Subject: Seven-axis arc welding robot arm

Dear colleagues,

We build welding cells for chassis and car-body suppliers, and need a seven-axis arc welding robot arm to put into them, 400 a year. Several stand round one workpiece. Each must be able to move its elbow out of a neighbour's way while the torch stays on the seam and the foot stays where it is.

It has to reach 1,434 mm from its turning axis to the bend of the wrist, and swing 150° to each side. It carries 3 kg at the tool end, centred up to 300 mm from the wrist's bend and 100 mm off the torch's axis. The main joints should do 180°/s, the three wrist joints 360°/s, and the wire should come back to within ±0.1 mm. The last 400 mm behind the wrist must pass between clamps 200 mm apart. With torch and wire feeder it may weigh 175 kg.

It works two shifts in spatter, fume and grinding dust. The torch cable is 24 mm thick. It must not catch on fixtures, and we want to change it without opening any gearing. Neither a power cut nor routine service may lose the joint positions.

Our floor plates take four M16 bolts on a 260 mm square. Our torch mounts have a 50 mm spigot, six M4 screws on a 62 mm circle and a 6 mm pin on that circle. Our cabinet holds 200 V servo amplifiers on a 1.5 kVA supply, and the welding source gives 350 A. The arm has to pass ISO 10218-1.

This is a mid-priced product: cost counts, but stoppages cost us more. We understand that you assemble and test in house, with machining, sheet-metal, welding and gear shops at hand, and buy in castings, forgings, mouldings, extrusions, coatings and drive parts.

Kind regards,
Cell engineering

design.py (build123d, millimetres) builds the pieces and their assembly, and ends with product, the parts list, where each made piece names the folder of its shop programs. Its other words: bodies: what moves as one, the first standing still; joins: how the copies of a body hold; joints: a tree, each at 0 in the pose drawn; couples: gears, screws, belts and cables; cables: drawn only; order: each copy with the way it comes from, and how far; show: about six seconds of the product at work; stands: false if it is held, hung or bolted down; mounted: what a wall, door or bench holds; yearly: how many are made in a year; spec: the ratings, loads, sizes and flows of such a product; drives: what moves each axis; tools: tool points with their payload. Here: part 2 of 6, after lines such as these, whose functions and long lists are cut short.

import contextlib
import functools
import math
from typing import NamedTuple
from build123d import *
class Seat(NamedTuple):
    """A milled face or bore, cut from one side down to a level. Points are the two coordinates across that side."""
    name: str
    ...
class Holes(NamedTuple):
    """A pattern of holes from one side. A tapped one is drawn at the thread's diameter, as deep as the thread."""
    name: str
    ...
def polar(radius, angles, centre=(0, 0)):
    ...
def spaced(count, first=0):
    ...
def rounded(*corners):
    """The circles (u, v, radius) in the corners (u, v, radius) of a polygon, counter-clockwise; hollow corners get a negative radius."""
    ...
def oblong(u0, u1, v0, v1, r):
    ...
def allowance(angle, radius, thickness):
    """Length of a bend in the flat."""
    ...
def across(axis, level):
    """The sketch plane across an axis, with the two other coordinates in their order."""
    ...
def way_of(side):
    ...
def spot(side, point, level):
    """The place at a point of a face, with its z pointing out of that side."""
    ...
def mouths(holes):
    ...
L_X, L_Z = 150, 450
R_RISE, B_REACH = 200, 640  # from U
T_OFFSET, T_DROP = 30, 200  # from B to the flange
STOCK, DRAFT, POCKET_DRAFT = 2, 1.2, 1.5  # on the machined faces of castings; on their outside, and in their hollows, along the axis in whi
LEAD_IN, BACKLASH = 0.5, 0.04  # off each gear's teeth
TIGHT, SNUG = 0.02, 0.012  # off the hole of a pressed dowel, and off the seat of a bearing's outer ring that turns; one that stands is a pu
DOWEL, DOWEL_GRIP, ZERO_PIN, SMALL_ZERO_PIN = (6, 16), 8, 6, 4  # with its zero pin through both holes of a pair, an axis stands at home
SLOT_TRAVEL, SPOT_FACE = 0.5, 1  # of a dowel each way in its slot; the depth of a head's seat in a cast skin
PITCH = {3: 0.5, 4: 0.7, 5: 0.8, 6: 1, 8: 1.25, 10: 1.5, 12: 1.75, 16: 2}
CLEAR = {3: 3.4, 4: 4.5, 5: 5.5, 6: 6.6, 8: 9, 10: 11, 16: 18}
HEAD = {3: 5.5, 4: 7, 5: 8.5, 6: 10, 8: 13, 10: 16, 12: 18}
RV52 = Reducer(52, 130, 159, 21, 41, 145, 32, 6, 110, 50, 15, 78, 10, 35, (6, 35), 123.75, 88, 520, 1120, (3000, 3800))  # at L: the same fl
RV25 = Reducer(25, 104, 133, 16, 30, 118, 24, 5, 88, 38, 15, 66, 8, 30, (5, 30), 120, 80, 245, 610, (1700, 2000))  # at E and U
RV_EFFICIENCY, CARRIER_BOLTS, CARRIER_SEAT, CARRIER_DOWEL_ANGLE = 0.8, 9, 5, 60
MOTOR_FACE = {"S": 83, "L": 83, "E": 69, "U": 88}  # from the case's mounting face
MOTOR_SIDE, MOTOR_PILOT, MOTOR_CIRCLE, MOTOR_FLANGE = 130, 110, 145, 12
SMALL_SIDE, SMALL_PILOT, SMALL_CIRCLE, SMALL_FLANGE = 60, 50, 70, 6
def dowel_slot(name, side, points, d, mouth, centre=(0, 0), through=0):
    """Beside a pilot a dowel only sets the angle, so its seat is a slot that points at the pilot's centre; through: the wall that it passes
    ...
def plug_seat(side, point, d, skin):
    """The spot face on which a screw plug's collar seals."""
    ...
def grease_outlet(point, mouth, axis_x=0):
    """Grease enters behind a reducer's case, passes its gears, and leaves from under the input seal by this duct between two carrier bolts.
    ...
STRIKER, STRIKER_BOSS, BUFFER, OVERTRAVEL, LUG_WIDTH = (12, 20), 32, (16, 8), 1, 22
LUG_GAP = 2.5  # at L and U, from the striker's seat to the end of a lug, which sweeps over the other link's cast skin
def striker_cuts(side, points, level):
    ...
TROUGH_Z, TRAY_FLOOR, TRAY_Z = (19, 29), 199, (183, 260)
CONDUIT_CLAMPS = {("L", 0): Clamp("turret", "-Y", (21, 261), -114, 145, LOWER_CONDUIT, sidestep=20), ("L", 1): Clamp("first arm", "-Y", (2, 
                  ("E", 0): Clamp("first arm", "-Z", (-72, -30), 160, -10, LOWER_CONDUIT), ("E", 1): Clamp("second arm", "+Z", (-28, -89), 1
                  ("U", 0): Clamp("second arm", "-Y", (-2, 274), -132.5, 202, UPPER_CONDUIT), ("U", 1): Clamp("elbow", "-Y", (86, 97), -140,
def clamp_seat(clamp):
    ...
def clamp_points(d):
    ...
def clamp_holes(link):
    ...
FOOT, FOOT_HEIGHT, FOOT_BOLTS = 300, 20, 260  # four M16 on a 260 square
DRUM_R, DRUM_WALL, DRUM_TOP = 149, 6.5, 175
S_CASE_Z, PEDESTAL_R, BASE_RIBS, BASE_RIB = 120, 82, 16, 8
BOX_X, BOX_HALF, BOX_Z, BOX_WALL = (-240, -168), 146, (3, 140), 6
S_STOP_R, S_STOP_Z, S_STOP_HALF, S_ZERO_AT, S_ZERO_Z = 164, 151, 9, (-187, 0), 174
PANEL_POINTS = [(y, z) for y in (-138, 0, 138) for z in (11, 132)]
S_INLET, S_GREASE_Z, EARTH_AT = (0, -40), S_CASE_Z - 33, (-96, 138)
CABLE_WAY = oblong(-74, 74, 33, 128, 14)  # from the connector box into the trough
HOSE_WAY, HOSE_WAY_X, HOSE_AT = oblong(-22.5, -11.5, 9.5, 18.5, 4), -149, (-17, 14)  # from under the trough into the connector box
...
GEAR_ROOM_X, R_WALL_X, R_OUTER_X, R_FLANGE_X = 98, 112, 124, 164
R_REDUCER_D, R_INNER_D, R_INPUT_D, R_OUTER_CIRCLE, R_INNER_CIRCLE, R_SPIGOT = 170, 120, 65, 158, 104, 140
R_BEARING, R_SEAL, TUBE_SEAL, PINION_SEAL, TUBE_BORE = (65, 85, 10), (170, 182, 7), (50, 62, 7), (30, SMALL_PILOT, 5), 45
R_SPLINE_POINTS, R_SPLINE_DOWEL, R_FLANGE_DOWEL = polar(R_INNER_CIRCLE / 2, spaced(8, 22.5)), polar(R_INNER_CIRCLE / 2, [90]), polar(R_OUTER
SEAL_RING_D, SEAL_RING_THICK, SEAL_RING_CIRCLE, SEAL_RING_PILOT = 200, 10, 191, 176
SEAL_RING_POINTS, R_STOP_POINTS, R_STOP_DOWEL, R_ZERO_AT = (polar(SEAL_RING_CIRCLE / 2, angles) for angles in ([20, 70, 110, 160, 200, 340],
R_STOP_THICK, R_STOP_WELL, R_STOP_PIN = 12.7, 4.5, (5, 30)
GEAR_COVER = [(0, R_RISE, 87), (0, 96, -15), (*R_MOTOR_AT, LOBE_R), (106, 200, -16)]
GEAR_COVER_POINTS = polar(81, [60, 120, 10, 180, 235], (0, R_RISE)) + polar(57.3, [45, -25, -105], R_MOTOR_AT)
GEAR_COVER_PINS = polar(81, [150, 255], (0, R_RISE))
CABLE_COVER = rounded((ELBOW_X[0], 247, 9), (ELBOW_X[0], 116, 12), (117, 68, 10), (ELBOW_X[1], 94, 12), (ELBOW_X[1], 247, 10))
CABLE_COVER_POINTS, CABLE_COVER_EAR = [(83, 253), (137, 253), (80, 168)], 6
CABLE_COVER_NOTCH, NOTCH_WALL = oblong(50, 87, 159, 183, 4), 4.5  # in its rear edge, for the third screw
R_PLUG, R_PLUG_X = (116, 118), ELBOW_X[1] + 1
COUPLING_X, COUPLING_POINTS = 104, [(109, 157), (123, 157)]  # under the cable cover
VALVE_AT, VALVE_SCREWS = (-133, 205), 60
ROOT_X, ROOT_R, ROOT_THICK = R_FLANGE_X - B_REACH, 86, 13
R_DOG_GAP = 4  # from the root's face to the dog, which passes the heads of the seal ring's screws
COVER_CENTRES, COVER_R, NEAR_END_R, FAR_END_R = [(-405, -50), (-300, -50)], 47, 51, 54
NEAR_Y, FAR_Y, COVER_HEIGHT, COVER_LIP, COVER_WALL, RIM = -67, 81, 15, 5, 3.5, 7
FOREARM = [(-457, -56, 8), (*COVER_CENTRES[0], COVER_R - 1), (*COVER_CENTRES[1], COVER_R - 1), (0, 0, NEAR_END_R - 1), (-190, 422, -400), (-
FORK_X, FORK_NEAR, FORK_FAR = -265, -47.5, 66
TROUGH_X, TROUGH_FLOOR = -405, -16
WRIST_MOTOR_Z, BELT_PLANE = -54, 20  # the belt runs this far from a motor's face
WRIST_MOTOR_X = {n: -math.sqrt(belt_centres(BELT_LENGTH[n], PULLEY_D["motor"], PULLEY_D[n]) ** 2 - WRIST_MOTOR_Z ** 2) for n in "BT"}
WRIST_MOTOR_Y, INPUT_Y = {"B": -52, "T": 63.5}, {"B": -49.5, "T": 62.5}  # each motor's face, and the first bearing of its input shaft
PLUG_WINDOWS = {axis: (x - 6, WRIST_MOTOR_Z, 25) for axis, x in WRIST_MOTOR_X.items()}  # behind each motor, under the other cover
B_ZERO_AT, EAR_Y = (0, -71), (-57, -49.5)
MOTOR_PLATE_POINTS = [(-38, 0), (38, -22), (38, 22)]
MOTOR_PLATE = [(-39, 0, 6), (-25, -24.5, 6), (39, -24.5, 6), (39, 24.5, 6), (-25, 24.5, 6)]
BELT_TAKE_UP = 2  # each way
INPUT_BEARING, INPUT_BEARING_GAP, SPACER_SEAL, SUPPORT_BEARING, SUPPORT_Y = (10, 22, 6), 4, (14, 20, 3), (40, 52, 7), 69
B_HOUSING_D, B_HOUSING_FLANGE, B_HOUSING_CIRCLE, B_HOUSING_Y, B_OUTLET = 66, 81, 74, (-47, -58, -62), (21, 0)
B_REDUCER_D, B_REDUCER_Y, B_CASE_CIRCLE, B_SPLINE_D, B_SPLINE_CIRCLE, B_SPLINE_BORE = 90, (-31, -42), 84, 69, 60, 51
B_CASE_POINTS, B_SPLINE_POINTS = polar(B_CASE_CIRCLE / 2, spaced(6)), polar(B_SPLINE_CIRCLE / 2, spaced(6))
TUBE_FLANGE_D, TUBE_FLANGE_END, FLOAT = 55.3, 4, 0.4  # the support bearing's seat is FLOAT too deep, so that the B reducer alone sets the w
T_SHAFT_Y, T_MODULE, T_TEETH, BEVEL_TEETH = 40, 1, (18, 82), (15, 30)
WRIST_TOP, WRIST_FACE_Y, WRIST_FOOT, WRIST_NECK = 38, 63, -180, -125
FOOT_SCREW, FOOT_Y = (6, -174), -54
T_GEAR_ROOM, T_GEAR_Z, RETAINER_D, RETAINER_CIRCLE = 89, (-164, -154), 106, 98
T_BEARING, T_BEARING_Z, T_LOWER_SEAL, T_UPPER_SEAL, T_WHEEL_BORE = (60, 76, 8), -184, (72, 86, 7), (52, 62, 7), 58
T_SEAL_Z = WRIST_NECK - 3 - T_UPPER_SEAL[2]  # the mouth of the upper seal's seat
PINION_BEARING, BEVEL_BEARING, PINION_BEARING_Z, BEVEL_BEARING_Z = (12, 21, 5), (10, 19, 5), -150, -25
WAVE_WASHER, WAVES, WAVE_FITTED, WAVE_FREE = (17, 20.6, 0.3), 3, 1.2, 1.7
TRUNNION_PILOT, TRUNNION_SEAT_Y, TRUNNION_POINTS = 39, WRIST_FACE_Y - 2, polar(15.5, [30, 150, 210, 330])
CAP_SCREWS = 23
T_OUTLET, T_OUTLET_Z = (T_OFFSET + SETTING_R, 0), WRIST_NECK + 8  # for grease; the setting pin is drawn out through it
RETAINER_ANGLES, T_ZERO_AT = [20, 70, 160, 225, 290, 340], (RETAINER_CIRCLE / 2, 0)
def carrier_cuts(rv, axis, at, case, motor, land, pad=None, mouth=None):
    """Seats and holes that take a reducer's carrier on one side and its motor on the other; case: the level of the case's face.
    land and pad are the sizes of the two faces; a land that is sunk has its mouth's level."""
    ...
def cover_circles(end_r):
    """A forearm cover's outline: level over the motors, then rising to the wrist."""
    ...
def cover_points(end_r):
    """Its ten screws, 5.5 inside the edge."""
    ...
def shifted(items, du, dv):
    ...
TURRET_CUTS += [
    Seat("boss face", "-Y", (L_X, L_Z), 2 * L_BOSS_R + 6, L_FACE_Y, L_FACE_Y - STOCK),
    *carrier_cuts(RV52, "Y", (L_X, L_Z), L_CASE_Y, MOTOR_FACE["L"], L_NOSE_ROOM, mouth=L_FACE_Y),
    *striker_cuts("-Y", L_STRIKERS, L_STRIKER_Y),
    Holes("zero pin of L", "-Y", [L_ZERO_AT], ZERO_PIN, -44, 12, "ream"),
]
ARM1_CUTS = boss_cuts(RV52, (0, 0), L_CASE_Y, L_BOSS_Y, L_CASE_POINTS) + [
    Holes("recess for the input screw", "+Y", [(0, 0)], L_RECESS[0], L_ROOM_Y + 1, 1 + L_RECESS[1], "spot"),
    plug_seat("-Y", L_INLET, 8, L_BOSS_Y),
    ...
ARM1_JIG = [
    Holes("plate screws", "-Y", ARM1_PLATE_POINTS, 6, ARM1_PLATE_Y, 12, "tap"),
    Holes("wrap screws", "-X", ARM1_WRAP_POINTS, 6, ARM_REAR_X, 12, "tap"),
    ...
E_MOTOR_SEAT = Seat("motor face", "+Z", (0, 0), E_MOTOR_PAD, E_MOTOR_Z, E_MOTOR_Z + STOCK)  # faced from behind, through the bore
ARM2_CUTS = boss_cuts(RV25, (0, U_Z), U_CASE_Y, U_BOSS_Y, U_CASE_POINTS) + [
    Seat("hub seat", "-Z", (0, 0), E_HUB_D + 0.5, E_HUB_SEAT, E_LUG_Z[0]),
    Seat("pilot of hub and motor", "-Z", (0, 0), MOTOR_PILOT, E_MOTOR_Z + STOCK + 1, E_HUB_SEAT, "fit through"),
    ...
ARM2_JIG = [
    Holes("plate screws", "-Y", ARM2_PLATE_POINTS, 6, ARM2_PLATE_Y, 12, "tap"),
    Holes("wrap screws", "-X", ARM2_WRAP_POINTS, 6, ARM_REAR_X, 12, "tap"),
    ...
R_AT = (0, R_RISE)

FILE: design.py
ELBOW_CUTS = carrier_cuts(RV25, "Y", (0, 0), U_CASE_Y, MOTOR_FACE["U"], RV25.carrier + 34, oblong(-72, U_PAD_X + 2, -72, 72, 10)) + [
    *striker_cuts("-Y", U_STRIKERS, U_STRIKER_Y),
    Holes("zero pin of U", "-Y", [(0, -U_ZERO_R)], ZERO_PIN, U_ZERO_Y[1], U_ZERO_Y[2] - U_ZERO_Y[1], "ream through"),
    Seat("ring face", "+X", R_AT, SEAL_RING_D + 8, R_FACE_X, R_FACE_X + STOCK, "free"),
    Seat("ring pilot", "+X", R_AT, SEAL_RING_PILOT, R_WALL_X + 4, R_FACE_X, "fit"),
    Seat("reducer pilot", "+X", R_AT, R_INNER_D, R_WALL_X, R_WALL_X + 4, "fit"),
    Seat("input bore", "+X", R_AT, R_BEARING[1] - 7, GEAR_ROOM_X - 1, R_WALL_X, "through"),
    Holes("reducer screws", "+X", shifted(R_SPLINE_POINTS, *R_AT), CLEAR[6], R_WALL_X, R_WALL_X - GEAR_ROOM_X + STOCK),
    dowel_slot("reducer dowel", "+X", shifted(R_SPLINE_DOWEL, *R_AT), DOWEL[0], R_WALL_X, R_AT),
    Holes("ring screws", "+X", shifted(SEAL_RING_POINTS, *R_AT), 4, R_FACE_X, 12, "tap"),
    Holes("stop screws", "+X", shifted(R_STOP_POINTS, *R_AT), 5, R_FACE_X, 19, "tap"),
    Holes("stop dowel", "+X", shifted(R_STOP_DOWEL, *R_AT), R_STOP_PIN[0] - TIGHT, R_FACE_X, 11, "ream"),
    plug_seat("+X", R_PLUG, 10, R_PLUG_X),
    Holes("grease inlet", "+X", [R_PLUG], 10, R_PLUG_X - SPOT_FACE, 9, "tap through"),
    Seat("cover face", "-X", (0, 0), [(0, R_RISE, 98), (*R_MOTOR_AT, LOBE_R + 3)], ELBOW_X[0], ELBOW_X[0] - STOCK),
    Seat("screw face", "-X", R_AT, R_INNER_CIRCLE + 16, GEAR_ROOM_X, GEAR_ROOM_X - STOCK),
    Seat("bearing seat", "-X", R_AT, R_BEARING[1], GEAR_ROOM_X + R_BEARING[2], GEAR_ROOM_X, "fit"),
    Seat("idler seat", "-X", R_IDLER_AT, 22, IDLER_SEAT_X, GEAR_ROOM_X - 4),
    Holes("idler pin", "-X", [R_IDLER_AT], IDLER_PIN[0] - TIGHT, IDLER_SEAT_X, 12, "ream"),
    Holes("cover screws", "-X", GEAR_COVER_POINTS, 4, ELBOW_X[0], 12, "tap"),
    Holes("cover pins", "-X", GEAR_COVER_PINS, 4 - TIGHT, ELBOW_X[0], 8, "ream"),
]
ELBOW_JIG = [
    Holes("cable cover screws", "-Y", CABLE_COVER_POINTS, 5, WING_Y, 9, "tap"),
    Holes("coupling screws", "-Y", COUPLING_POINTS, 4, WING_Y, 9, "tap"),
    Holes("feeder pads", "+Z", FEEDER_PADS, 6, 81, 12, "tap"),
    Holes("bracket's web", "+Y", WEB_POINTS, 6, BRACKET_Y[1], 21, "tap through"),
    Holes("tie base on the hood", "+X", [(78, 0)], 4, ELBOW_SIDE[2][2], 6, "tap", frame=Pos(ELBOW_SIDE[2][0], 0, ELBOW_SIDE[2][1]) * Rot(0, 28, 0)),
    Holes("valve screws", "-X", [(VALVE_AT[0], VALVE_AT[1] + way * VALVE_SCREWS / 2) for way in (-1, 1)], 4, ELBOW_X[0], 10, "tap"),
    *grease_outlet(U_OUTLET, U_OUTLET_X),
    *clamp_holes("elbow"),
]
FOREARM_CUTS = [
    Seat("root face", "-X", (0, 0), 2 * ROOT_R + 6, ROOT_X, ROOT_X - STOCK, "free"),
    Seat("reducer pilot", "-X", (0, 0), R_SPIGOT, ROOT_X + 2.2, ROOT_X, "fit"),
    Seat("tube seat", "-X", (0, 0), TUBE_FLANGE_D + 0.2, ROOT_X + 2 + TUBE_FLANGE_END, ROOT_X + 2.2),
    Holes("root screws", "-X", polar(R_OUTER_CIRCLE / 2, spaced(8)[:5] + [270]), 5, ROOT_X, ROOT_THICK, "tap through"),
    Holes("root screws before the motor room", "-X", polar(R_OUTER_CIRCLE / 2, [225, 315]), 5, ROOT_X, ROOT_THICK + 1, "tap"),
    dowel_slot("reducer dowel", "-X", R_FLANGE_DOWEL, DOWEL[0], ROOT_X),
    Holes("zero pin of R", "-X", R_ZERO_AT, SMALL_ZERO_PIN, ROOT_X + R_DOG_GAP, ROOT_THICK - R_DOG_GAP, "ream through"),
    Seat("right rim", "-Y", (0, 0), oblong(-456, 56, -100, 56, 5), NEAR_Y, NEAR_Y - STOCK, "free"),
    Seat("B housing face", "-Y", (0, 0), B_HOUSING_FLANGE + 1, B_HOUSING_Y[1], NEAR_Y),
    Seat("B housing bore", "-Y", (0, 0), B_HOUSING_D, FORK_NEAR + 1, B_HOUSING_Y[1], "fit through"),
    Holes("B housing screws", "-Y", polar(B_HOUSING_CIRCLE / 2, spaced(4, 45)), 4, B_HOUSING_Y[1], FORK_NEAR - B_HOUSING_Y[1], "tap through"),
    Holes("right cover screws", "-Y", cover_points(NEAR_END_R), 4, NEAR_Y, 8, "tap"),
    Holes("zero pin of B", "-Y", [B_ZERO_AT], SMALL_ZERO_PIN, EAR_Y[0], EAR_Y[1] - EAR_Y[0], "ream through"),
    Holes("zero pin's keeper", "-Y", [(0, -59)], 4, EAR_Y[0], EAR_Y[1] - EAR_Y[0], "tap through"),
    Seat("left rim", "+Y", (0, 0), oblong(-456, 62, -100, 62, 5), FAR_Y, FAR_Y + STOCK, "free"),
    Seat("bearing face", "+Y", (0, 0), 70, SUPPORT_Y + 8, SUPPORT_Y + 8 + STOCK),
    Seat("bearing seat", "+Y", (0, 0), SUPPORT_BEARING[1], SUPPORT_Y - FLOAT, SUPPORT_Y + 8, "fit"),
    Seat("bearing lip", "+Y", (0, 0), SUPPORT_BEARING[1] - 4, FORK_FAR - 1, SUPPORT_Y - FLOAT, "through"),
    Holes("left cover screws", "+Y", [point for point in cover_points(FAR_END_R) if point[0] < 0], 4, FAR_Y, 8, "tap"),
    Holes("left cover's end screw", "+Y", [max(cover_points(FAR_END_R))], 4, FAR_Y, FAR_Y - FORK_FAR + 0.5, "tap through"),
]
for _axis, _side, _way in (("B", "-Y", -1), ("T", "+Y", 1)):
    _at = (WRIST_MOTOR_X[_axis], WRIST_MOTOR_Z)
    FOREARM_CUTS += [
        Seat(f"{_axis} motor plate", _side, _at, [(u + math.copysign(BELT_TAKE_UP - 0.6, u - _at[0]), v, r + 0.6) for u, v, r in shifted(MOTOR_PLATE, *_at)], WRIST_MOTOR_Y[_axis], WRIST_MOTOR_Y[_axis] + _way * STOCK),
        Holes(f"{_axis} plate screws", _side, shifted(MOTOR_PLATE_POINTS, *_at), 4, WRIST_MOTOR_Y[_axis], 9, "tap"),
    ]
T_AT, T_SHAFT_AT = (T_OFFSET, 0), (0, T_SHAFT_Y)
WRIST_CUTS = [
    Seat("foot", "-Z", T_AT, oblong(-28, 88, -58, 64, 5), WRIST_FOOT, WRIST_FOOT - STOCK, "free"),
    Seat("gear room", "-Z", T_AT, T_GEAR_ROOM, PINION_BEARING_Z, WRIST_FOOT, "fit"),
    Seat("pinion room", "-Z", T_SHAFT_AT, 24, PINION_BEARING_Z, WRIST_FOOT),
    Seat("pinion bearing seat", "-Z", T_SHAFT_AT, PINION_BEARING[1], PINION_BEARING_Z + PINION_BEARING[2] + WAVE_FITTED, PINION_BEARING_Z, "fit"),
    Seat("seal's way", "-Z", T_AT, T_UPPER_SEAL[1] + 3, T_SEAL_Z, PINION_BEARING_Z),
    Seat("seal seat", "-Z", T_AT, T_UPPER_SEAL[1], WRIST_NECK - 2, T_SEAL_Z, "fit"),
    Seat("cable bore", "-Z", T_AT, T_UPPER_SEAL[0] + 2, WRIST_NECK + 6, WRIST_NECK - 2, "through"),
    Holes("shaft way, lower half", "-Z", [T_SHAFT_AT], 16, PINION_BEARING_Z + PINION_BEARING[2] + WAVE_FITTED, 64),
    Holes("retainer screws", "-Z", polar(RETAINER_CIRCLE / 2, RETAINER_ANGLES, T_AT), 4, WRIST_FOOT, 9, "tap"),
    Holes("zero pin of T", "-Z", shifted([T_ZERO_AT], *T_AT), SMALL_ZERO_PIN, WRIST_FOOT, 8, "ream"),
    Seat("cap face", "+Z", T_SHAFT_AT, oblong(-34, 34, 18, 66, 5), WRIST_TOP, WRIST_TOP + STOCK, "free"),
    Seat("bevel room", "+Z", T_SHAFT_AT, 33, BEVEL_BEARING_Z + BEVEL_BEARING[2], WRIST_TOP),
    Seat("bevel bearing seat", "+Z", T_SHAFT_AT, BEVEL_BEARING[1], BEVEL_BEARING_Z, BEVEL_BEARING_Z + BEVEL_BEARING[2], "fit"),
    Holes("shaft way, upper half", "+Z", [T_SHAFT_AT], 16, BEVEL_BEARING_Z, 57),
    Holes("cap screws", "+Z", [(x, T_SHAFT_Y) for x in (-CAP_SCREWS, CAP_SCREWS)], 4, WRIST_TOP, 9, "tap"),
    Seat("trunnion face", "+Y", (0, 0), 82, WRIST_FACE_Y, WRIST_FACE_Y + STOCK),
    Seat("trunnion pilot", "+Y", (0, 0), TRUNNION_PILOT, TRUNNION_SEAT_Y, WRIST_FACE_Y, "fit"),
    Seat("pinion's way", "+Y", (0, 0), 20, T_SHAFT_Y + 10, TRUNNION_SEAT_Y, "through"),
    Holes("trunnion screws", "+Y", TRUNNION_POINTS, 3, TRUNNION_SEAT_Y, 8, "tap"),
    Seat("reducer seat", "-Y", (0, 0), B_REDUCER_D, B_REDUCER_Y[0], -46, "fit"),
    Holes("reducer screws", "-Y", B_CASE_POINTS, 3, B_REDUCER_Y[0], 7, "tap through"),
    Holes("zero pin of B", "-Y", [B_ZERO_AT], SMALL_ZERO_PIN, -38.5, 11, "ream through"),
    Holes("grease inlet of B", "-Y", [(0, 0)], 6, B_REDUCER_Y[0], 7, "tap through"),
]
WRIST_JIG = [
    Holes("grease outlet of T", "+Z", [T_OUTLET], 6, T_OUTLET_Z, 7, "tap"),
    Holes("its duct", "+Z", [T_OUTLET], 4, T_OUTLET_Z, T_OUTLET_Z - PINION_BEARING_Z),
    Holes("tie base", "-Y", [FOOT_SCREW], 4, FOOT_Y, 8, "tap"),
]


# ================================================================ sketches and features
def tangents(circles, inset=0):
    """For each circle of an outline: its centre, its radius, and the outward directions in which the outline meets and leaves it."""
    ways = []
    for a, b in zip(circles, [*circles[1:], circles[0]]):
        ways.append(math.atan2(b[1] - a[1], b[0] - a[0]) - math.acos((a[2] - b[2]) / math.dist(a[:2], b[:2])))
    return [(Vector(u, v), r - inset, ways[k - 1], ways[k]) for k, (u, v, r) in enumerate(circles)]


def outline(circles, inset=0):
    """The face inside a band that is laid counter-clockwise round the circles (u, v, radius); a negative radius is a hollow corner."""
    spots = []
    for centre, r, enter, leave in tangents(circles, inset):
        sweep = (leave - enter) % math.tau if r > 0 else -((enter - leave) % math.tau)
        spots.append([centre + Vector(math.cos(a), math.sin(a)) * r for a in (enter, enter + sweep / 2, leave)])
    edges = []
    for (a, b, c), following in zip(spots, [*spots[1:], spots[0]]):
        if (c - a).length > 1e-4:
            edges.append(Edge.make_three_point_arc(a, b, c))
        edges.append(Edge.make_line(c, following[0]))
    return Face(Wire(edges))


def slab(axis, shape, a, b, edge=0, inset=0):
    """An outline, or one circle (u, v, radius), extruded along an axis from a to b, with both rims rounded."""
    face = outline(shape, inset) if isinstance(shape, list) else Face(Wire.make_circle(shape[2] - inset, Plane((shape[0], shape[1], 0))))
    with BuildPart() as part:
        extrude(across(axis, min(a, b)) * face, abs(b - a), dir=way_of("+" + axis))
        if edge:
            ends = part.faces().sort_by(getattr(Axis, axis))
            fillet(ends[0].edges() + ends[-1].edges(), edge)
    return part.part


def drafted(axis, shape, a, b, edge=0, angle=DRAFT, full=None):
    """An outline, or one circle, that narrows by the draft from a to b, with that far rim rounded. It has its drawn size at the level full, or at a."""
    way = way_of(("+" if b > a else "-") + axis)
    with BuildPart() as part:
        add(slab(axis, shape, a, b))
        draft(part.faces().filter_by(getattr(Axis, axis), reverse=True), Plane(across(axis, a if full is None else full).origin, z_dir=way), angle)
        if edge:
            fillet(part.faces().sort_by(Axis((0, 0, 0), way))[-1].edges(), edge)
    return part.part


def hollow(axis, shape, mouth, floor, edge=0, full=None):
    """A cored room, which narrows from its mouth to its floor."""
    return drafted(axis, shape, mouth, floor, edge, POCKET_DRAFT, full)


def crowned(axis, shape, a, parting, b, angle=DRAFT):
    """An outline that narrows by the draft from a parting toward both ends."""
    with BuildPart() as part:
        add([drafted(axis, shape, parting, end, angle=angle) for end in (a, b)])
    return part.part


def posts(axis, points, radius, a, b, edge=0):
    return [slab(axis, (*point, radius), a, b, edge) for point in points]


def flowing(rows, count=18, angle=0):
    """A smooth body along z through rounded sections, whose front and rear close in toward +y by a draft angle.
    The rows are spread evenly first, on curves that never overshoot them."""
    steps = [math.hypot(b[0] - a[0], max(abs(v - u) for u, v in zip(a[1:5], b[1:5]))) for a, b in zip(rows, rows[1:])]
    rates = [[(v - u) / h for u, v in zip(a, b)] for a, b, h in zip(rows, rows[1:], steps)]
    slopes = [rates[0], *([2 * p * q / (p + q) if p * q > 0 else 0 for p, q in zip(a, b)] for a, b in zip(rates, rates[1:])), rates[-1]]
    sections = []
    for i in range(count):
        s, k = i * sum(steps) / (count - 1), 0
        while k < len(steps) - 1 and s > steps[k]:
            s, k = s - steps[k], k + 1
        t, h = s / steps[k], steps[k]
        z, x0, x1, y0, y1, *r = [(1 + 2 * t) * (1 - t) ** 2 * a + t * (1 - t) ** 2 * h * p + t * t * (3 - 2 * t) * b + t * t * (t - 1) * h * q
                                 for a, b, p, q in zip(rows[k], rows[k + 1], slopes[k], slopes[k + 1])]
        lean = (y1 - y0) * math.tan(math.radians(angle))
        sections.append(across("Z", z) * outline(rounded((x0, y0, r[0]), (x1, y0, r[1]), (x1 - lean, y1, r[2]), (x0 + lean, y1, r[3]))))
    with BuildPart() as part:
        loft(sections)
    return part.part


def tapered(axis, *levels):
    """A ruled body through outlines, each given as (level, circles, inset)."""
    with BuildPart() as part:
        loft([across(axis, level) * outline(circles, inset) for level, circles, inset in levels], ruled=True)
    return part.part


def corners(profile):
    """The points (r, z) of a turned profile; a third number breaks that corner by a chamfer."""
    points = []
    for before, here, after in zip([profile[-1], *profile[:-1]], profile, [*profile[1:], profile[0]]):
        if len(here) == 2:
            points.append(here)
            continue
        for other in (before, after):
            share = here[2] / math.dist(here[:2], other[:2])
            points.append((here[0] + (other[0] - here[0]) * share, here[1] + (other[1] - here[1]) * share))
    return points


def section(profile):
    """The half section of a round piece about z."""
    return Face(Wire.make_polygon([(r, 0, z) for r, z in corners(profile)]))


def ring(bore, outside, z0, z1, edge=0):
    rim = (edge,) if edge else ()
    return [(bore / 2, z0, *rim), (outside / 2, z0, *rim), (outside / 2, z1, *rim), (bore / 2, z1, *rim)]


def pitch_of(holes):
    return holes.pitch or PITCH[holes.d]


def tap_drill(holes):
    return round(holes.d - pitch_of(holes) + 0.01, 1)


@functools.cache
def bit(*profile):
    return Solid.revolve(section(list(profile)), 360, Axis.Z)


def cutters(cuts):
    """The room that each seat and hole takes."""
    solids = []
    for cut in cuts:
        if isinstance(cut, Seat):
            depth, over = abs(cut.top - cut.level), 1
            if isinstance(cut.size, list):
                solids.append(slab(cut.side[1], cut.size, cut.level, cut.top + math.copysign(over, cut.top - cut.level)))
                continue
            r = cut.size / 2
            mouth = [(r, depth - LEAD_IN), (r + LEAD_IN, depth), (0, depth)] if "fit" in cut.kind else [(r, depth), (0, depth)]
            solids.append(bit((0, 0), (r, 0), *mouth).moved(spot(cut.side, cut.at, cut.level)))
            continue
        r, depth = cut.d / 2, cut.depth
        if cut.kind in ("tap", "ream"):
            core, run_out = (tap_drill(cut) / 2, 2 * pitch_of(cut)) if cut.kind == "tap" else (round(r - 0.1, 1), 1)
            shape = bit((0, 0), (r, 0), (r, -depth), (core, -depth), (core, -depth - run_out), (0, -depth - run_out - core * math.tan(math.radians(20))))
        else:
            past, point = 0 if cut.kind == "spot" else 1, 0.6 * r * (cut.kind == "blind")
            shape = bit((0, 0), (r, 0), (r, -depth - past), (0, -depth - past - point))
        solids += [shape.moved(place) for place in mouths(cut)]
    return solids

def involute(module, teeth, backlash, tip):
    """One flank of a 20 degree tooth as (radius, half angle), from the root to the tip."""
    pitch, alpha = module * teeth / 2, math.radians(20)
    base, root = pitch * math.cos(alpha), pitch - 1.25 * module
    half = (math.pi * module / 2 - backlash) / (2 * pitch) + math.tan(alpha) - alpha
    start = max(base, root)
    flank = [(r, half - math.tan(a := math.acos(base / r)) + a) for r in (start, start + 0.4 * (tip - start), tip)]
    return [(root, flank[0][1])] * (root < base) + flank


def teeth_sketch(module, teeth):
    """A spur gear's outline, with a tooth on +x."""
    flank = involute(module, teeth, BACKLASH, module * (teeth / 2 + 1))
    edges = []
    for k in range(teeth):
        up, down, following = ([Vector(r * math.cos(mid + way * a), r * math.sin(mid + way * a)) for r, a in flank]
                               for mid, way in ((math.tau * k / teeth, -1), (math.tau * k / teeth, 1), (math.tau * (k + 1) / teeth, -1)))
        for side in (up, down):
            edges += [Edge.make_line(*side[:2])] * (len(side) == 4) + [Edge.make_three_point_arc(*side[-3:])]
        edges += [Edge.make_line(up[-1], down[-1]), Edge.make_line(down[0], following[0])]
    return Face(Wire(edges))


def keyway_sketch(bore, width):
    """A keyway on +x, to DIN 6885."""
    return outline(oblong(0, bore / 2 + keyway_depth(width), -width / 2, width / 2, 0))


def keyway_depth(width):
    return {2: 1, 5: 2.3, 6: 2.8}[width]


def key_pocket(shaft, key, z):
    """The room of a round-ended key in a shaft along z, on +x."""
    width, length = key
    floor = shaft / 2 - key_depth(width)
    return slab("X", [(0, z - (length - width) / 2, width / 2), (0, z + (length - width) / 2, width / 2)], floor, floor + width)


def key_depth(width):
    return {2: 1.2, 5: 3, 6: 3.5}[width]


def blank_sketch(circles, holes=(), windows=()):
    """A flat blank: its outline or one circle, round holes (points, diameter) and windows."""
    with BuildSketch() as sketch:
        if isinstance(circles, list):
            add(outline(circles))
        else:
            Circle(circles[2])
        for points, d in holes:
            with Locations(*points):
                Circle(d / 2, mode=Mode.SUBTRACT)
        for window in windows:
            add(outline(window), mode=Mode.SUBTRACT)
    return sketch.face()


def folded(flat, thickness, bends):
    """A blank folded along its bends, the outermost first."""
    part = Solid.extrude(flat, (0, 0, thickness))
    for bend in bends:
        along = (Vector(bend.end) - Vector(bend.start)).normalized()
        out, half = Vector(-along.Y, along.X), allowance(bend.angle, bend.radius, thickness) / 2
        near, far = (Plane(Vector(bend.start) + out * shift, z_dir=out) for shift in (-half, half))
        stays, flaps = ([s for s in part.split(plane, Keep.ALL) if ((s.center() - plane.origin).dot(out) > 0) == beyond] for plane, beyond in ((near, False), (far, True)))
        axis = Axis(near.origin + (0, 0, thickness + bend.radius if bend.angle > 0 else -bend.radius), along * math.copysign(1, bend.angle))
        cut_faces = [f for s in stays for f in s.faces().filter_by(near) if abs((f.center() - near.origin).dot(out)) < 1e-5]
        arcs = [Solid.revolve(face, abs(bend.angle), axis) for face in cut_faces]
        part = stays[0].fuse(*stays[1:], *arcs, *(flap.moved(Pos(out * -2 * half)).rotate(axis, abs(bend.angle)) for flap in flaps)).solid()
    return part


def window(centre, size, r):
    return oblong(centre[0] - size[0] / 2, centre[0] + size[0] / 2, centre[1] - size[1] / 2, centre[1] + size[1] / 2, r)


# ================================================================ castings: each as cast, then as machined
def stop_lug(seat, thick, a, b):
    """The lug behind a buffer's seat, along y from its root at a to b."""
    points = [(seat * Pos(side * LUG_WIDTH / 2, 0, -back)).position for side, back in ((-1, 0), (1, 0), (1, thick), (-1, thick))]
    return drafted("Y", rounded(*((point.X, point.Z, 3) for point in points)), a, b, full=seat.position.Y)


def run_in(depth):
    """How far a cored wall leans over this depth."""
    return depth * math.tan(math.radians(POCKET_DRAFT))


@functools.cache
def base_casting():
    (under, floor), half, top = TROUGH_Z, FOOT / 2, S_CASE_Z + STOCK
    inner, pedestal = DRUM_R - DRUM_WALL, PEDESTAL_R + run_in(top - floor)
    drum = [(inner, -STOCK), (DRUM_R, -STOCK), (DRUM_R, 142), (DRUM_R - 2, 144), (DRUM_R - 2, 165), (DRUM_R + 2.5, 167), (DRUM_R + 2.5, DRUM_TOP, 1.5),
            (inner, DRUM_TOP, 1.5), (inner - run_in(DRUM_TOP - floor), floor, 3), (pedestal, floor, 3),
            (PEDESTAL_R, top), (56, top), (56 - run_in(27), top - 27, 2), (0, top - 27), (0, S_GREASE_Z), (76 - run_in(S_GREASE_Z + STOCK), S_GREASE_Z, 8), (76, -STOCK),
            (84, -STOCK), (84 + run_in(under + STOCK), under, 3), (inner - run_in(under + STOCK), under, 3)]  # the pedestal stands on the floor, with the cable trough round it
    rise = half * math.tan(math.radians(DRAFT))
    with BuildPart() as foot:  # its top falls toward both sides
        add(drafted("Z", oblong(-half, half, -half, half, 10), FOOT_HEIGHT + rise + 1, -STOCK, full=FOOT_HEIGHT))
        add(drafted("Y", oblong(-2 * half, 2 * half, -half, FOOT_HEIGHT + rise, 0), 0, half + 1), mode=Mode.INTERSECT)
        fillet(foot.faces().sort_by(Axis.Z)[-1].edges().sort_by(Axis.Y)[1:], 3)
        mirror(about=Plane.XZ)
    with BuildPart() as blend:  # from the foot into the drum
        revolve(Plane.XZ * outline(rounded((inner, FOOT_HEIGHT - 5, 0), (DRUM_R + 11, FOOT_HEIGHT - 5, 0), (DRUM_R + 11, FOOT_HEIGHT - 0.5, 0), (DRUM_R, FOOT_HEIGHT + 2, 8), (DRUM_R, FOOT_HEIGHT + 12, 0), (inner, FOOT_HEIGHT + 12, 0))), Axis.Z)
        add(slab("Z", oblong(0.5 - half, half - 0.5, 0.5 - half, half - 0.5, 0), 0, DRUM_TOP), mode=Mode.INTERSECT)
    with BuildPart() as box:
        add(slab("Z", rounded((BOX_X[0] - STOCK, -BOX_HALF, 0), (BOX_X[1], -BOX_HALF, 18), (BOX_X[1] + 1, -104, 6), (-100, -100, 0), (-100, 100, 0), (BOX_X[1] + 1, 104, 6),
                              (BOX_X[1], BOX_HALF, 18), (BOX_X[0] - STOCK, BOX_HALF, 0)), BOX_Z[0], BOX_Z[1] + 10))
        add(crowned("Y", oblong(-2 * half, 0, -half, BOX_Z[1] + rise, 0), -half, 0, half), mode=Mode.INTERSECT)
    with BuildPart() as room:  # in the box; the bosses of the panel's screws run on to its end as ribs
        add([slab("X", oblong(-half, half, 0, half, 0), BOX_X[0] - 10, BOX_X[1] - 11),
             slab("Z", rounded((-190, -96, 0), (-122, -94, 3), (-164, 0, 140), (-122, 94, 3), (-190, 96, 0)), 0, half)])
        add(hollow("X", oblong(BOX_WALL - BOX_HALF, BOX_HALF - BOX_WALL, BOX_Z[0] + BOX_WALL - 1, BOX_Z[1] - BOX_WALL + 1, 6), BOX_X[0] - 10, -110, full=BOX_X[0]), mode=Mode.INTERSECT)
        add([hollow("X", (*point, 6.5), -140, BOX_X[0] - 11, full=BOX_X[0]) for point in PANEL_POINTS], mode=Mode.SUBTRACT)
    with BuildPart() as part:
        add([foot.part, box.part])
        for axis in "XY":  # datum pads in the middle of each side
            add(slab(axis, oblong(-30, 30, 3, FOOT_HEIGHT + 4, 2), -half - 2, half + 2))
        # the S stop's lug, and a buttress across it
        add([slab("Y", rounded((-194, 136, 0), (-146, 136, 0), (-146, 159, 0), (-180, 159, 3), (-180, S_ZERO_Z, 3), (-194, S_ZERO_Z, 3)), -S_STOP_HALF, S_STOP_HALF),
             slab("X", rounded((-30, 138, 0), (30, 138, 0), (S_STOP_HALF, 162, 2), (-S_STOP_HALF, 162, 2)), -193.5, -179)])
        add(blend.part)
        add(slab("Z", (0, 0, inner + 2), -10, DRUM_TOP), mode=Mode.SUBTRACT)
        revolve(section(drum), Axis.Z)
        with PolarLocations(0, BASE_RIBS, 180 / BASE_RIBS):  # ribs under the trough tie the pedestal to the foot
            add(hollow("Z", oblong(80, inner + 3, -BASE_RIB / 2, BASE_RIB / 2, 0), under + 1, -STOCK))
        for axis in "XY":
            add(slab(axis, oblong(-38, 38, -10, 3, 3), -half - 5, half + 5), mode=Mode.SUBTRACT)
        add([room.part, hollow("X", CABLE_WAY, -170, -112), slab("X", HOSE_WAY, HOSE_WAY_X - 20, 4 - inner),
             slab("X", rounded((-10, -5, 0), (10, -5, 0), (9, 18.5, 4), (-9, 18.5, 4)), -92, -62)], mode=Mode.SUBTRACT)  # and a notch in the pedestal for the grease hose
    return part.part


def make_base():
    with BuildPart() as part:
        add(base_casting())
        add(cutters(BASE_CUTS + BASE_JIG), mode=Mode.SUBTRACT)
    return part.part


@functools.cache
def turret_casting():
    pocket, floor = MOTOR_SIDE + 6, TURRET_RIM + 4
    with BuildPart() as rooms:  # beside the motor's well and in the upright
        add([slab("Z", rounded((-70, 40, 8), (90, 40, 8), (90, 103, 14), (19, 153, 14), (-70, 153, 8)), TURRET_RIM, TUB_TOP) & hollow("Y", rounded((-68, floor, 8), (76, floor, 8), (76, TUB_TOP - 6, 8), (-58, TUB_TOP - 6, 8), (-58, TRAY_Z[1], 8), (-68, TRAY_Z[1] - 14, 8)), 30, 160),
             hollow("Y", oblong(-70, 66, floor, TUB_TOP - 31, 8), -30, -100, 6),
             flowing(UPRIGHT_ROOM, 8, POCKET_DRAFT) & crowned("Y", oblong(0, 2 * L_X, floor + 0.5, 357.5, 0), -100, 0, 130, POCKET_DRAFT)])
    with BuildPart() as duct:  # level where the tray's lid lies on it
        add(drafted("Y", DUCT, -100, GUARD_Y, full=GUARD_Y))
        add(slab("Y", oblong(-100, LID_EDGE_X + 1, TRAY_Z[1], TUB_TOP, 0), GUARD_Y, -100), mode=Mode.SUBTRACT)
    with BuildPart() as part:
        revolve(section([(0, TURRET_Z - STOCK), (TURRET_R - 0.5, TURRET_Z - STOCK), (TURRET_R, TURRET_RIM, 3), (110, TURRET_RIM + 2.5), (0, TURRET_RIM + 2.5)]), Axis.Z)
        add([drafted("Z", TUB, TURRET_RIM - 8, TUB_TOP, 5, full=TUB_TOP - 20), duct.part, slab("Z", TRAY, *TRAY_Z)])
        add([flowing(UPRIGHT, 20, DRAFT), flowing(SHROUD, 6),
             slab("Y", (L_X, L_Z, L_BOSS_R - 3), L_FACE_Y - STOCK, L_FACE_Y + 7),
             slab("Y", ZERO_LUG, -41, -25, 2),
             # lifting lugs; the right one sweeps up into the upright
             tapered("Y", (-160, oblong(20, 100, 225, 244, 3), 0), (-120, oblong(20, 117, 224, 246, 4), 0), (-100, oblong(20, 124, 223, 251, 5), 0), (-70, oblong(20, 134, 222, 268, 8), 0)),
             tapered("Y", (90, oblong(52, 102, 226, 266, 4), 0), (193, oblong(54, 100, 240, 264, 4), 0), (196, oblong(54, 100, 240, 264, 4), 2.5)),
             drafted("Y", rounded((60, 246, 10), (142, 246, 24), (168, 304, 16), (150, 321, 16), (60, 321, 10)), -40, -66, 5),
             slab("Y", SWITCH_PAD, SWITCH_PAD_Y, -60, 2),  # for a limit switch
             slab("Y", (*L_ZERO_AT, 5.5), -44, -24), slab("X", (*L_OUTLET, 8), L_OUTLET_X, L_OUTLET_X + 12, 1.5), slab("Y", (*S_OUTLET, 11), S_OUTLET_Y - 6, S_OUTLET_Y),
             *(drafted("Z", window(at, (28, 20), 5), TUB_TOP - 7, SHIPPING_TOP, 2, full=SHIPPING_TOP) for at in SHIPPING_BOSSES)])
        # the hollows: motor well, tray and duct
        add([slab("Z", (0, 0, WELL_R), floor - 1, TUB_TOP + 2), hollow("Z", window((0, 0), (pocket - 3.5, pocket + 20), 22), SHIPPING_TOP + 10, TUB_TOP - 10, full=TUB_TOP - 10), rooms.part], mode=Mode.SUBTRACT)
        add([hollow("Z", TRAY_ROOM, TRAY_Z[1] + 1, TRAY_FLOOR), hollow("Y", DUCT_ROOM, *DUCT_Y), slab("Y", DUCT_WINDOW, GUARD_Y - 1, DUCT_Y[0] + 4),
             hollow("Z", oblong(-100, -60, -53, 53, 5), TUB_TOP + 20, floor - 0.5),  # way for the S motor's plugs
             tapered("Z", (TURRET_Z - 5, CABLE_SLOT, -3), (TURRET_Z, CABLE_SLOT, -3), (TURRET_Z + 6, CABLE_SLOT, 0), (TRAY_FLOOR - 5, CABLE_SLOT, -0.3), (TRAY_FLOOR + 1, CABLE_SLOT, -3.6)),  # flared, to spare the cables
             slab("X", oblong(-15, 35, 204, 251, 10), 120, 175),  # window
             hollow("Y", window((L_X, L_Z), (pocket, pocket), 22), 120, L_MOTOR_Y + STOCK, full=L_MOTOR_Y + STOCK),
             hollow("Y", (L_X, L_Z, L_NOSE_ROOM / 2 - STOCK), L_FACE_Y - 5, L_CASE_Y + RV52.face - CARRIER_SEAT - STOCK)], mode=Mode.SUBTRACT)
        add([*(drafted("Y", (*point, 7.5), GUARD_Y, GUARD_Y + 18) for point in GUARD_POINTS[:4]), drafted("Y", [(-8, 286, 7), (*GUARD_POINTS[4], 8)], GUARD_Y, GUARD_Y + 16),
             *posts("Y", L_STRIKERS, 12, L_STRIKER_Y - STOCK, L_STRIKER_Y + STRIKER_BOSS),
             *(hollow("Z", (*point, 6), TRAY_Z[0] + 4, TRAY_Z[1], full=TRAY_Z[1]) for point in LID_POINTS), *(GUARD_WING * boss for boss in posts("Z", WING_POINTS, 7.5, -WING_BOSS, 0))])
    return part.part


def make_turret():
    with BuildPart() as part:
        add(turret_casting())
        add(cutters(TURRET_CUTS + TURRET_JIG), mode=Mode.SUBTRACT)
    return part.part


@functools.cache
def first_arm_casting():
    rim = L_CASE_Y + RV52.step - 1 + STOCK
    with BuildPart() as part:
        add([flowing(ARM1, 16, DRAFT),
             drafted("Y", (0, 0, L_BOSS_R), rim, L_BOSS_Y, 1.5),
             slab("X", ARM1_RIB, -2 * RIB_HALF, 2 * RIB_HALF) & drafted("Y", window((0, 0), (2 * RIB_HALF, 240), 0), -100, -170, full=L_BOSS_Y),
             slab("Y", rounded((78, -14, 2), (L_ZERO_R + 6, -6, 4), (L_ZERO_R + 6, 6, 4), (78, 14, 2)), L_BOSS_Y + 2, L_PAD_Y),  # zeroing pad
             slab("Y", [(*point, 2.5) for point in polar(L_BOSS_R - 3, L_MARK_ANGLES[:1]) + polar(L_BOSS_R + 3, L_MARK_ANGLES[:1])], L_BOSS_Y + 2, -94),  # and its mark
             slab("Z", SHELF, ARM1_TOP - 34, ARM1_TOP - 0.5, 5),
             drafted("Z", (0, 0, E_HOUSING_R), ARM1_TOP + STOCK, E_HOUSING_Z, 1.5, full=E_CASE_Z),
             slab("Z", oblong(-32, 46, -100, 0, 4), E_HOUSING_Z + 2, ARM1_TOP - 20, 1.5),
             slab("Z", rounded((-24, 56, 2), (24, 56, 2), (10, E_ZERO_AT[1] + 8, 5), (-10, E_ZERO_AT[1] + 8, 5)), *E_ZERO_Z, 1.5)])  # zeroing lug
        add([*posts("Z", E_STRIKERS, 11, ARM1_TOP - 12, ARM1_TOP + STOCK), *(stop_lug(seat, thick, -98, L_STRIKER_Y - LUG_GAP) for seat, thick in zip(L_BUFFERS, L_LUGS))])
        clamp = CONDUIT_CLAMPS["E", 0]
        add(clamp_seat(clamp) * drafted("Z", [(*point, 8) for point in clamp_points(clamp.holds)], clamp.level - ARM1_TOP + 28, 0, full=0))  # seat of the E conduit's clamp
        # cable channel, the room behind the plate, and the grease rooms
        add([slab("X", rounded((-180, -60, 0), (L_BOSS_Y - 0.5, -60, 0), (L_BOSS_Y - 0.5, 88, 20), (-104, 112, 0), (-180, 112, 0)), -RIB_HALF, RIB_HALF)
             & hollow("Y", window((0, 0), (2 * CHANNEL_HALF, 240), 0), -185, -100, full=L_BOSS_Y),
             hollow("X", ARM1_ROOM, *ARM1_ROOM_X, 7, full=-40),
             hollow("X", ARM1_POCKET, 20, 70, 6),
             slab("Y", (*E_LOOP_EXIT, 25), -110, -60),
             hollow("Y", (0, 0, 59), rim + 5, L_ROOM_Y, 2, L_ROOM_Y),
             hollow("Z", (0, 0, 47), ARM1_TOP + 8, E_HOUSING_Z + 8, 3, E_HOUSING_Z + 8)], mode=Mode.SUBTRACT)
        add([*posts("Y", ARM1_PLATE_POINTS, 7.5, ARM1_PLATE_Y, ARM1_PLATE_Y + 19), *posts("X", ARM1_WRAP_POINTS, 7.5, ARM_REAR_X, ARM_REAR_X + 18),
             slab("Y", [(*ARM1_PLATE_POINTS[2], 5), (ARM1_PLATE_POINTS[2][0], 100, 5)], ARM1_PLATE_Y + 8, ARM1_PLATE_Y + 24)])
    return part.part


def make_first_arm():
    with BuildPart() as part:
        add(first_arm_casting())
        add(cutters(ARM1_CUTS + ARM1_JIG), mode=Mode.SUBTRACT)
    return part.part


@functools.cache
def second_arm_casting():
    rim, wall, top = U_CASE_Y + RV25.step - 1 + STOCK, ARM2_WALL, U_Z - U_CAP_R - 1
    lug = [(seat * Pos(side * LUG_WIDTH / 2)).position for seat, sides in zip(E_BUFFERS, ((-1.2, 1), (1, -1.2))) for side in sides]
    clamp, (x0, x1, root, tip, thick) = CONDUIT_CLAMPS["E", 1], CLAMP_SHELF
    seat_z = {y: clamp.level + (y - clamp.at[1]) * math.tan(math.radians(clamp.tilt)) for y in (root, tip)}
    with BuildPart() as shelf:
        add(tapered("Y", *((y, oblong(x0 - lean, x1 + lean, seat_z[tip] - thick - lean, seat_z[y], 2), 0) for y, lean in ((root, run_in(tip - root)), (tip, 0)))))
        add(slab("X", ARM2_BAY, -120, 120, inset=-2), mode=Mode.INTERSECT)
    with BuildPart() as box:  # the room inside the closed section
        add(flowing(ARM2_ROOM, 12, DRAFT))
        add(hollow("Y", oblong(-120, 120, ARM2_FLOOR, ARM2_ROOM[-1][0] - 3, 0), -200, ARM2_WALL_Y - wall, full=-140), mode=Mode.INTERSECT)
        add([slab("X", ARM2_BAY, -120, 120, inset=-wall),
             hollow("Y", oblong(-CHANNEL_HALF - wall, 120, ARM2_CHANNEL_Z - wall, U_Z, 6), -200, -100, full=CHANNEL_FLOOR)], mode=Mode.SUBTRACT)
    with BuildPart() as part:
        add([flowing(ARM2, 22, DRAFT), drafted("Z", (0, 0, ARM2_LEDGE_R), ARM2_FLOOR - 3, ARM2[0][0] + 5, 4)])
        add([slab("X", ARM2_BAY, -120, 120), flowing(ARM2_SCOOP, 6, -DRAFT), box.part], mode=Mode.SUBTRACT)  # the E motor stands in the scoop
        add([slab("Z", E_MOTOR_PAD, 20, E_MOTOR_Z + STOCK, inset=2), shelf.part,
             drafted("Z", rounded(*((point.X, point.Y, 2) for point in lug)), *E_LUG_Z[::-1], full=E_BUFFERS[0].position.Z),  # for the E stop and the zero pin
             slab("X", (*E_OUTLET, 7.5), E_OUTLET_X, E_OUTLET_X + 20, 1.5),
             drafted("Y", (0, U_Z, U_BOSS_R), U_BOSS_Y, rim, 1.5, full=rim),
             slab("Y", (0, U_Z, U_CAP_R), U_CAP_Y, U_BOSS_Y + 8, 3),
             drafted("Y", (0, U_Z - U_ZERO_R, 9), -120, U_ZERO_Y[0], 1.5, full=U_ZERO_Y[0]),
             *(stop_lug(seat, 20, -128, U_STRIKER_Y - LUG_GAP) for seat in U_BUFFERS)])
        add([hollow("Y", oblong(-CHANNEL_HALF, CHANNEL_HALF, ARM2_CHANNEL_Z, top, 5), -200, CHANNEL_FLOOR, full=CHANNEL_FLOOR),
             hollow("Y", ARM2_NOTCH, -200, CHANNEL_FLOOR - 0.5, full=CHANNEL_FLOOR)], mode=Mode.SUBTRACT)  # cable channel
        add([slab("Y", HARNESS_WAY, CHANNEL_FLOOR - 1, ARM2_BAY_Y + 1), slab("Y", HARNESS_WAY, ARM2_BAY_Y, ARM2_BAY_Y + 5, inset=-GROMMET_LIP - 1),
             *posts("Y", CORE_WINDOWS, 18, ARM2_WALL_Y - wall - 1, ARM2_WALL_Y + 1),
             hollow("Y", (0, U_Z, 44), rim + 5, U_BOSS_Y + 6, 2, U_BOSS_Y + 6)], mode=Mode.SUBTRACT)  # the harness's way, windows for the core, and the grease room
        # bosses for the plate's screws; where they would stand free of a wall, they run on to it as ribs
        add([drafted("Y", (*ARM2_PLATE_POINTS[0], 7.5), CHANNEL_FLOOR + 1, ARM2_PLATE_Y, full=ARM2_PLATE_Y),
             *(drafted("Y", (*point, 7.5), ARM2_PLATE_Y, ARM2_PLATE_Y + 19) for point in ARM2_PLATE_POINTS[1:]),
             *posts("X", ARM2_WRAP_POINTS, 7.5, ARM_REAR_X, ARM_REAR_X + 18),
             *(slab("X", [(y, z, 7), (y + 30, z, 8)], ARM_REAR_X + 4, ARM_REAR_X + 17.5) - slab("X", ARM2_BAY, -120, 120, inset=-2) for y, z in ARM2_WRAP_POINTS)])
    return part.part


def make_second_arm():
    with BuildPart() as part:
        add(second_arm_casting())
        add(cutters([E_MOTOR_SEAT, *ARM2_CUTS, *ARM2_JIG]), mode=Mode.SUBTRACT)
        add(cutters([Seat("motor's lead-in", "+Z", (0, 0), MOTOR_PILOT, E_MOTOR_Z - 2, E_MOTOR_Z, "fit")]), mode=Mode.SUBTRACT)
    return part.part

@functools.cache
def elbow_casting():
    (rear, front), motor = ELBOW_X, U_MOTOR_Y + STOCK
    with BuildPart() as deep:  # the lobe is hollow beside the reducer
        add(hollow("X", (*R_MOTOR_AT, LOBE_R - 10), GEAR_ROOM_X - 10, front - 8, 3))
        add(hollow("X", (*R_AT, 100), front, rear), mode=Mode.SUBTRACT)
    with BuildPart() as wing:
        add(hollow("X", oblong(-127, -30, 99, 256, 8), rear - 10, front - 7, 3))
        add(hollow("X", (*R_AT, 101.5), front, rear - 20), mode=Mode.SUBTRACT)
    with BuildPart() as side:  # the U motor lies in a bay under its hood
        add(drafted("Y", ELBOW_SIDE, U_FACE_Y + 0.5, 100, full=motor))
        fillet(side.faces().sort_by(Axis.Y)[0].edges(), 6)
        split(bisect_by=Plane((front, 95, 0), z_dir=Vector(0, -1, 0).rotate(Axis.Z, DRAFT)))
        fillet(side.faces().sort_by(Axis.Y)[-1].edges(), 6)
        add([drafted("Y", (*point, 8), U_FACE_Y + 8, motor + 2, full=motor) for point in polar(MOTOR_CIRCLE / 2, [135, 225, 315])])
        add([slab("Y", oblong(-100, rear - 2, -100, 130, 0), motor, 130), slab("X", rounded((motor, -100, 0), (130, -100, 0), (130, 2, 0), (motor, -2, HOOD_COVE)), rear - 3, 170),
             slab("Y", oblong(U_PAD_X, rear - 2.5, -70, 70, 2), U_MOTOR_Y - 1, U_MOTOR_Y + 8)], mode=Mode.SUBTRACT)
    with BuildPart() as part:
        add(drafted("X", ELBOW, front, rear, full=rear))
        fillet(part.faces().sort_by(Axis.X)[-1].edges(), 6)
        split(bisect_by=across("Y", WING_Y), keep=Keep.BOTTOM)  # flat, for the cable cover
        add(side.part)
        add([drafted("Y", GUSSET, -60, WING_Y + 1, 5),
             slab("Y", window(CONDUIT_CLAMPS["U", 1].at, (18, 56), 4), WING_Y, WING_Y + 6),  # seat of the U conduit's clamp
             slab("X", GEAR_COVER, rear - STOCK, rear + 8, inset=0.5),
             slab("X", (*R_AT, SEAL_RING_D / 2 + 0.5), front - 8, R_FACE_X + STOCK),
             slab("Y", (0, 0, RV25.carrier / 2 + 15), U_FACE_Y - STOCK, U_FACE_Y + 8),
             drafted("X", oblong(-58, 58, 270, 304, 3), 146, 116, 2),  # pad on top
             slab("X", (*R_PLUG, 15), front - 5, R_PLUG_X),
             drafted("Y", BRACKET, *BRACKET_Y, 3),
             *(slab("Z", window(at, (18, 24), 4), 60, 81) for at in FEEDER_PADS),
             *(drafted("Y", (*point, 12), U_STRIKER_Y - STOCK, U_STRIKER_Y + STRIKER_BOSS) for point in U_STRIKERS), slab("X", (*U_OUTLET, 8), U_OUTLET_X, U_OUTLET_X + 16, 1.5),
             slab("Y", oblong(-18, 18, -U_ZERO_R - 9, -60, 4), *U_ZERO_Y[1:], 2)])  # zeroing lug
        # gear room and pockets
        add([hollow("X", (*R_AT, 75), rear - 10, GEAR_ROOM_X - STOCK, 3, rear),
             hollow("X", (*R_MOTOR_AT, LOBE_R - 9.5), rear - 10, GEAR_ROOM_X - 4, 3, rear),
             hollow("X", (*R_IDLER_AT, R_MODULE * R_TEETH[1] / 2 + 5), rear - 10, GEAR_ROOM_X - 4, full=rear),
             deep.part, wing.part,
             hollow("X", oblong(-8, 86, 8, 54, 4), rear - 6, front) & slab("Y", rounded((60, 0, 0), (99, 0, 0), (135, 60, 0), (60, 60, 0)), -20, 100),
             hollow("X", oblong(-8, 22, 60, 92, 4), rear - 6, 134, 3),
             hollow("Y", rounded((-84, 64, 4), (-150, 64, 3), (-84, 22, 4)), BRACKET_Y[0] - 5, BRACKET_Y[0] + 14)], mode=Mode.SUBTRACT)
        add(slab("X", (*R_IDLER_AT, 9), GEAR_ROOM_X - 4, GEAR_ROOM_X))  # boss for the idler's pin
    return part.part


def make_elbow_housing():
    with BuildPart() as part:
        add(elbow_casting())
        add(cutters(ELBOW_CUTS + ELBOW_JIG), mode=Mode.SUBTRACT)
    return part.part


CABLE_COVER_CUTS = [
    Seat("joint face", "+Y", (0, 0), oblong(66, 156, 62, 264, 5), WING_Y, WING_Y + STOCK, "free"),
    Holes("screws", "+Y", CABLE_COVER_POINTS, CLEAR[5], WING_Y, CABLE_COVER_EAR),
    Holes("screw seats", "-Y", CABLE_COVER_POINTS, HEAD[5] + 1.5, WING_Y - CABLE_COVER_EAR, SPOT_FACE, "spot"),
]


def cable_cover_body():
    with BuildPart() as part:
        add(drafted("Y", CABLE_COVER, WING_Y + STOCK, COVER_Y, 7.5))
        add([drafted("Y", [(x, z - 12, 6), (x, z, 6)], WING_Y + STOCK, WING_Y - CABLE_COVER_EAR) for x, z in CABLE_COVER_POINTS[:2]])
        add(hollow("Y", CABLE_COVER_NOTCH, COVER_Y - 1, WING_Y - CABLE_COVER_EAR, full=WING_Y), mode=Mode.SUBTRACT)
    return part.part


@functools.cache
def cable_cover_casting():
    with BuildPart() as room:  # open toward the rear
        add(drafted("Y", rounded((40, 243, 6), (40, 70, 6), (104, 62, 6), (146, 96, 8), (146, 243, 6)), WING_Y + STOCK + 1, COVER_Y + 4))
        fillet(room.faces().sort_by(Axis.Y)[0].edges(), 4)
        add(hollow("Y", [(x, z, r + NOTCH_WALL) for x, z, r in CABLE_COVER_NOTCH], COVER_Y, WING_Y + STOCK + 2, full=WING_Y), mode=Mode.SUBTRACT)
    with BuildPart() as part:
        add(cable_cover_body())
        add(room.part, mode=Mode.SUBTRACT)
    return part.part


def make_cable_cover():
    with BuildPart() as part:
        add(cable_cover_casting())
        add(cutters(CABLE_COVER_CUTS), mode=Mode.SUBTRACT)
    return part.part


def fork_gap(grow=0):
    """The room between the prongs, which lean apart toward the underside."""
    def plan(near, far):
        return rounded((FORK_X, near, 9), (-130, near, 60), (-66, FORK_NEAR - 0.5, 30), (90, FORK_NEAR - 0.5, 9), (90, FORK_FAR - 0.5, 9), (-76, FORK_FAR - 0.5, 30), (-168, far, 60), (FORK_X, far, 9))
    return tapered("Z", (-104, plan(-47, 44), -grow), (64, plan(-26, 26), -grow))


@functools.cache
def forearm_casting():
    sides = (("B", -1, NEAR_Y, NEAR_END_R), ("T", 1, FAR_Y, FAR_END_R))
    with BuildPart() as rooms:  # each prong is a trough under its cover, with a boss at every screw
        for axis, way, face, end_r in sides:
            add(slab("Y", cover_circles(end_r), way * 10, face + way * 10, inset=RIM))
            add(posts("Y", cover_points(end_r), 5, way * 5, face + way * 15), mode=Mode.SUBTRACT)
        add(fork_gap(5), mode=Mode.SUBTRACT)
        add(slab("Y", oblong(-480, FORK_X + 6, -120, 40, 0), WRIST_MOTOR_Y["B"] - STOCK, WRIST_MOTOR_Y["T"] + STOCK), mode=Mode.SUBTRACT)
        add(slab("Y", oblong(-48, 80, -70, 70, 0), B_HOUSING_Y[1] - STOCK, SUPPORT_Y + 8 + STOCK), mode=Mode.SUBTRACT)
    with BuildPart() as part:
        add(slab("Y", FOREARM, -62, 74, 6))
        split(bisect_by=across("X", ROOT_X + ROOT_THICK))  # its rear corners end at the root flange, clear of the R stop
        add(slab("Y", cover_circles(NEAR_END_R), NEAR_Y - STOCK, -52))
        add(slab("Y", cover_circles(FAR_END_R), 58, FAR_Y + STOCK))
        add(slab("X", (0, 0, 64), ROOT_X + 5, TROUGH_X, 4))
        add(slab("X", (0, 0, ROOT_R), ROOT_X - STOCK, ROOT_X + ROOT_THICK))
        add(fork_gap(), mode=Mode.SUBTRACT)
        add([slab("Z", oblong(-450, -432, -16, 16, 4), 50, 67),
             slab("Z", oblong(ROOT_X + R_DOG_GAP, ROOT_X + ROOT_THICK - 0.5, -8, 8, 1), ROOT_R - 4, ROOT_R + 14),  # dog for the R stop
             slab("Y", rounded((-30, -36, 2), (0, -92, 10), (30, -36, 2)), *EAR_Y, 2)])  # zeroing ear
        add(tapered("Z", (TROUGH_FLOOR, rounded((TROUGH_X + 1, -24, 5), (-365, -24, 20), (FORK_X + 15, -20, 5), (FORK_X + 15, 20, 5), (-365, 24, 20), (TROUGH_X + 1, 24, 5)), 0),
                    (42, rounded((TROUGH_X + 1, -55, 5), (-365, -55, 20), (FORK_X + 15, -27, 5), (FORK_X + 15, 27, 5), (-365, 55, 20), (TROUGH_X + 1, 55, 5)), 0)), mode=Mode.SUBTRACT)
        add(slab("X", (0, 0, TUBE_BORE / 2), ROOT_X - 5, TROUGH_X - 22), mode=Mode.SUBTRACT)
        add(slab("X", oblong(-21, 21, TROUGH_FLOOR + 0.5, 22, 15), TROUGH_X - 30, TROUGH_X + 6), mode=Mode.SUBTRACT)
        add(rooms.part, mode=Mode.SUBTRACT)
        add(slab("Y", rounded((-446, -70, 12), (-420, -91, 20), (-305, -91, 40), (FORK_X - 12, -88, 4), (FORK_X - 12, -21.5, 4), (-446, -21.5, 4)), -40, 52, 3), mode=Mode.SUBTRACT)  # motor room
        for axis, way, face, _ in sides:
            add(slab("Y", window((WRIST_MOTOR_X[axis], WRIST_MOTOR_Z), (SMALL_SIDE + 5, SMALL_SIDE + 2), 8), way * 30, WRIST_MOTOR_Y[axis] + way * 5), mode=Mode.SUBTRACT)
            add(slab("Y", PLUG_WINDOWS[axis], -way * 30, -way * 68), mode=Mode.SUBTRACT)
        add(slab("Z", oblong(-460, -428, -15, 15, 7), -45, -10), mode=Mode.SUBTRACT)  # way for the motor leads
        add([slab("X", oblong(y - 8, y + 8, -62, 56, 6), ROOT_X + ROOT_THICK + 8, TROUGH_X - 8) & slab("X", (0, 0, 56), ROOT_X, 0) & slab("Z", oblong(-480, 0, -60, 60, 0), -30, 60)
             for y in (-38, 38)], mode=Mode.SUBTRACT)
    return part.part


def make_forearm():
    with BuildPart() as part:
        add(forearm_casting())
        add(cutters(FOREARM_CUTS), mode=Mode.SUBTRACT)
    return part.part


def cover_cuts(end_r, way):
    outer, inner = ("+Y", "-Y")[::way]
    return [
        Seat("sealing land", inner, (0, 0), oblong(-456, end_r + 4, -100, end_r + 4, 5), 0, -way * STOCK, "free"),
        Holes("scallops", outer, cover_points(end_r), 12, way * COVER_HEIGHT, COVER_HEIGHT - COVER_LIP, "spot"),
        Holes("screws", outer, cover_points(end_r), CLEAR[4], way * COVER_LIP, COVER_LIP),
    ]


@functools.cache
def cover_body(end_r, way):
    """A forearm cover, with its land on y = 0 and its crown toward way; all its walls have draft."""
    circles = cover_circles(end_r)
    return tapered("Y", (-way * STOCK, circles, 0), (way * COVER_LIP * 0.9, circles, 0.3), (way * 10.5, circles, 2.5), (way * 13.5, circles, 5.5), (way * COVER_HEIGHT, circles, 10))
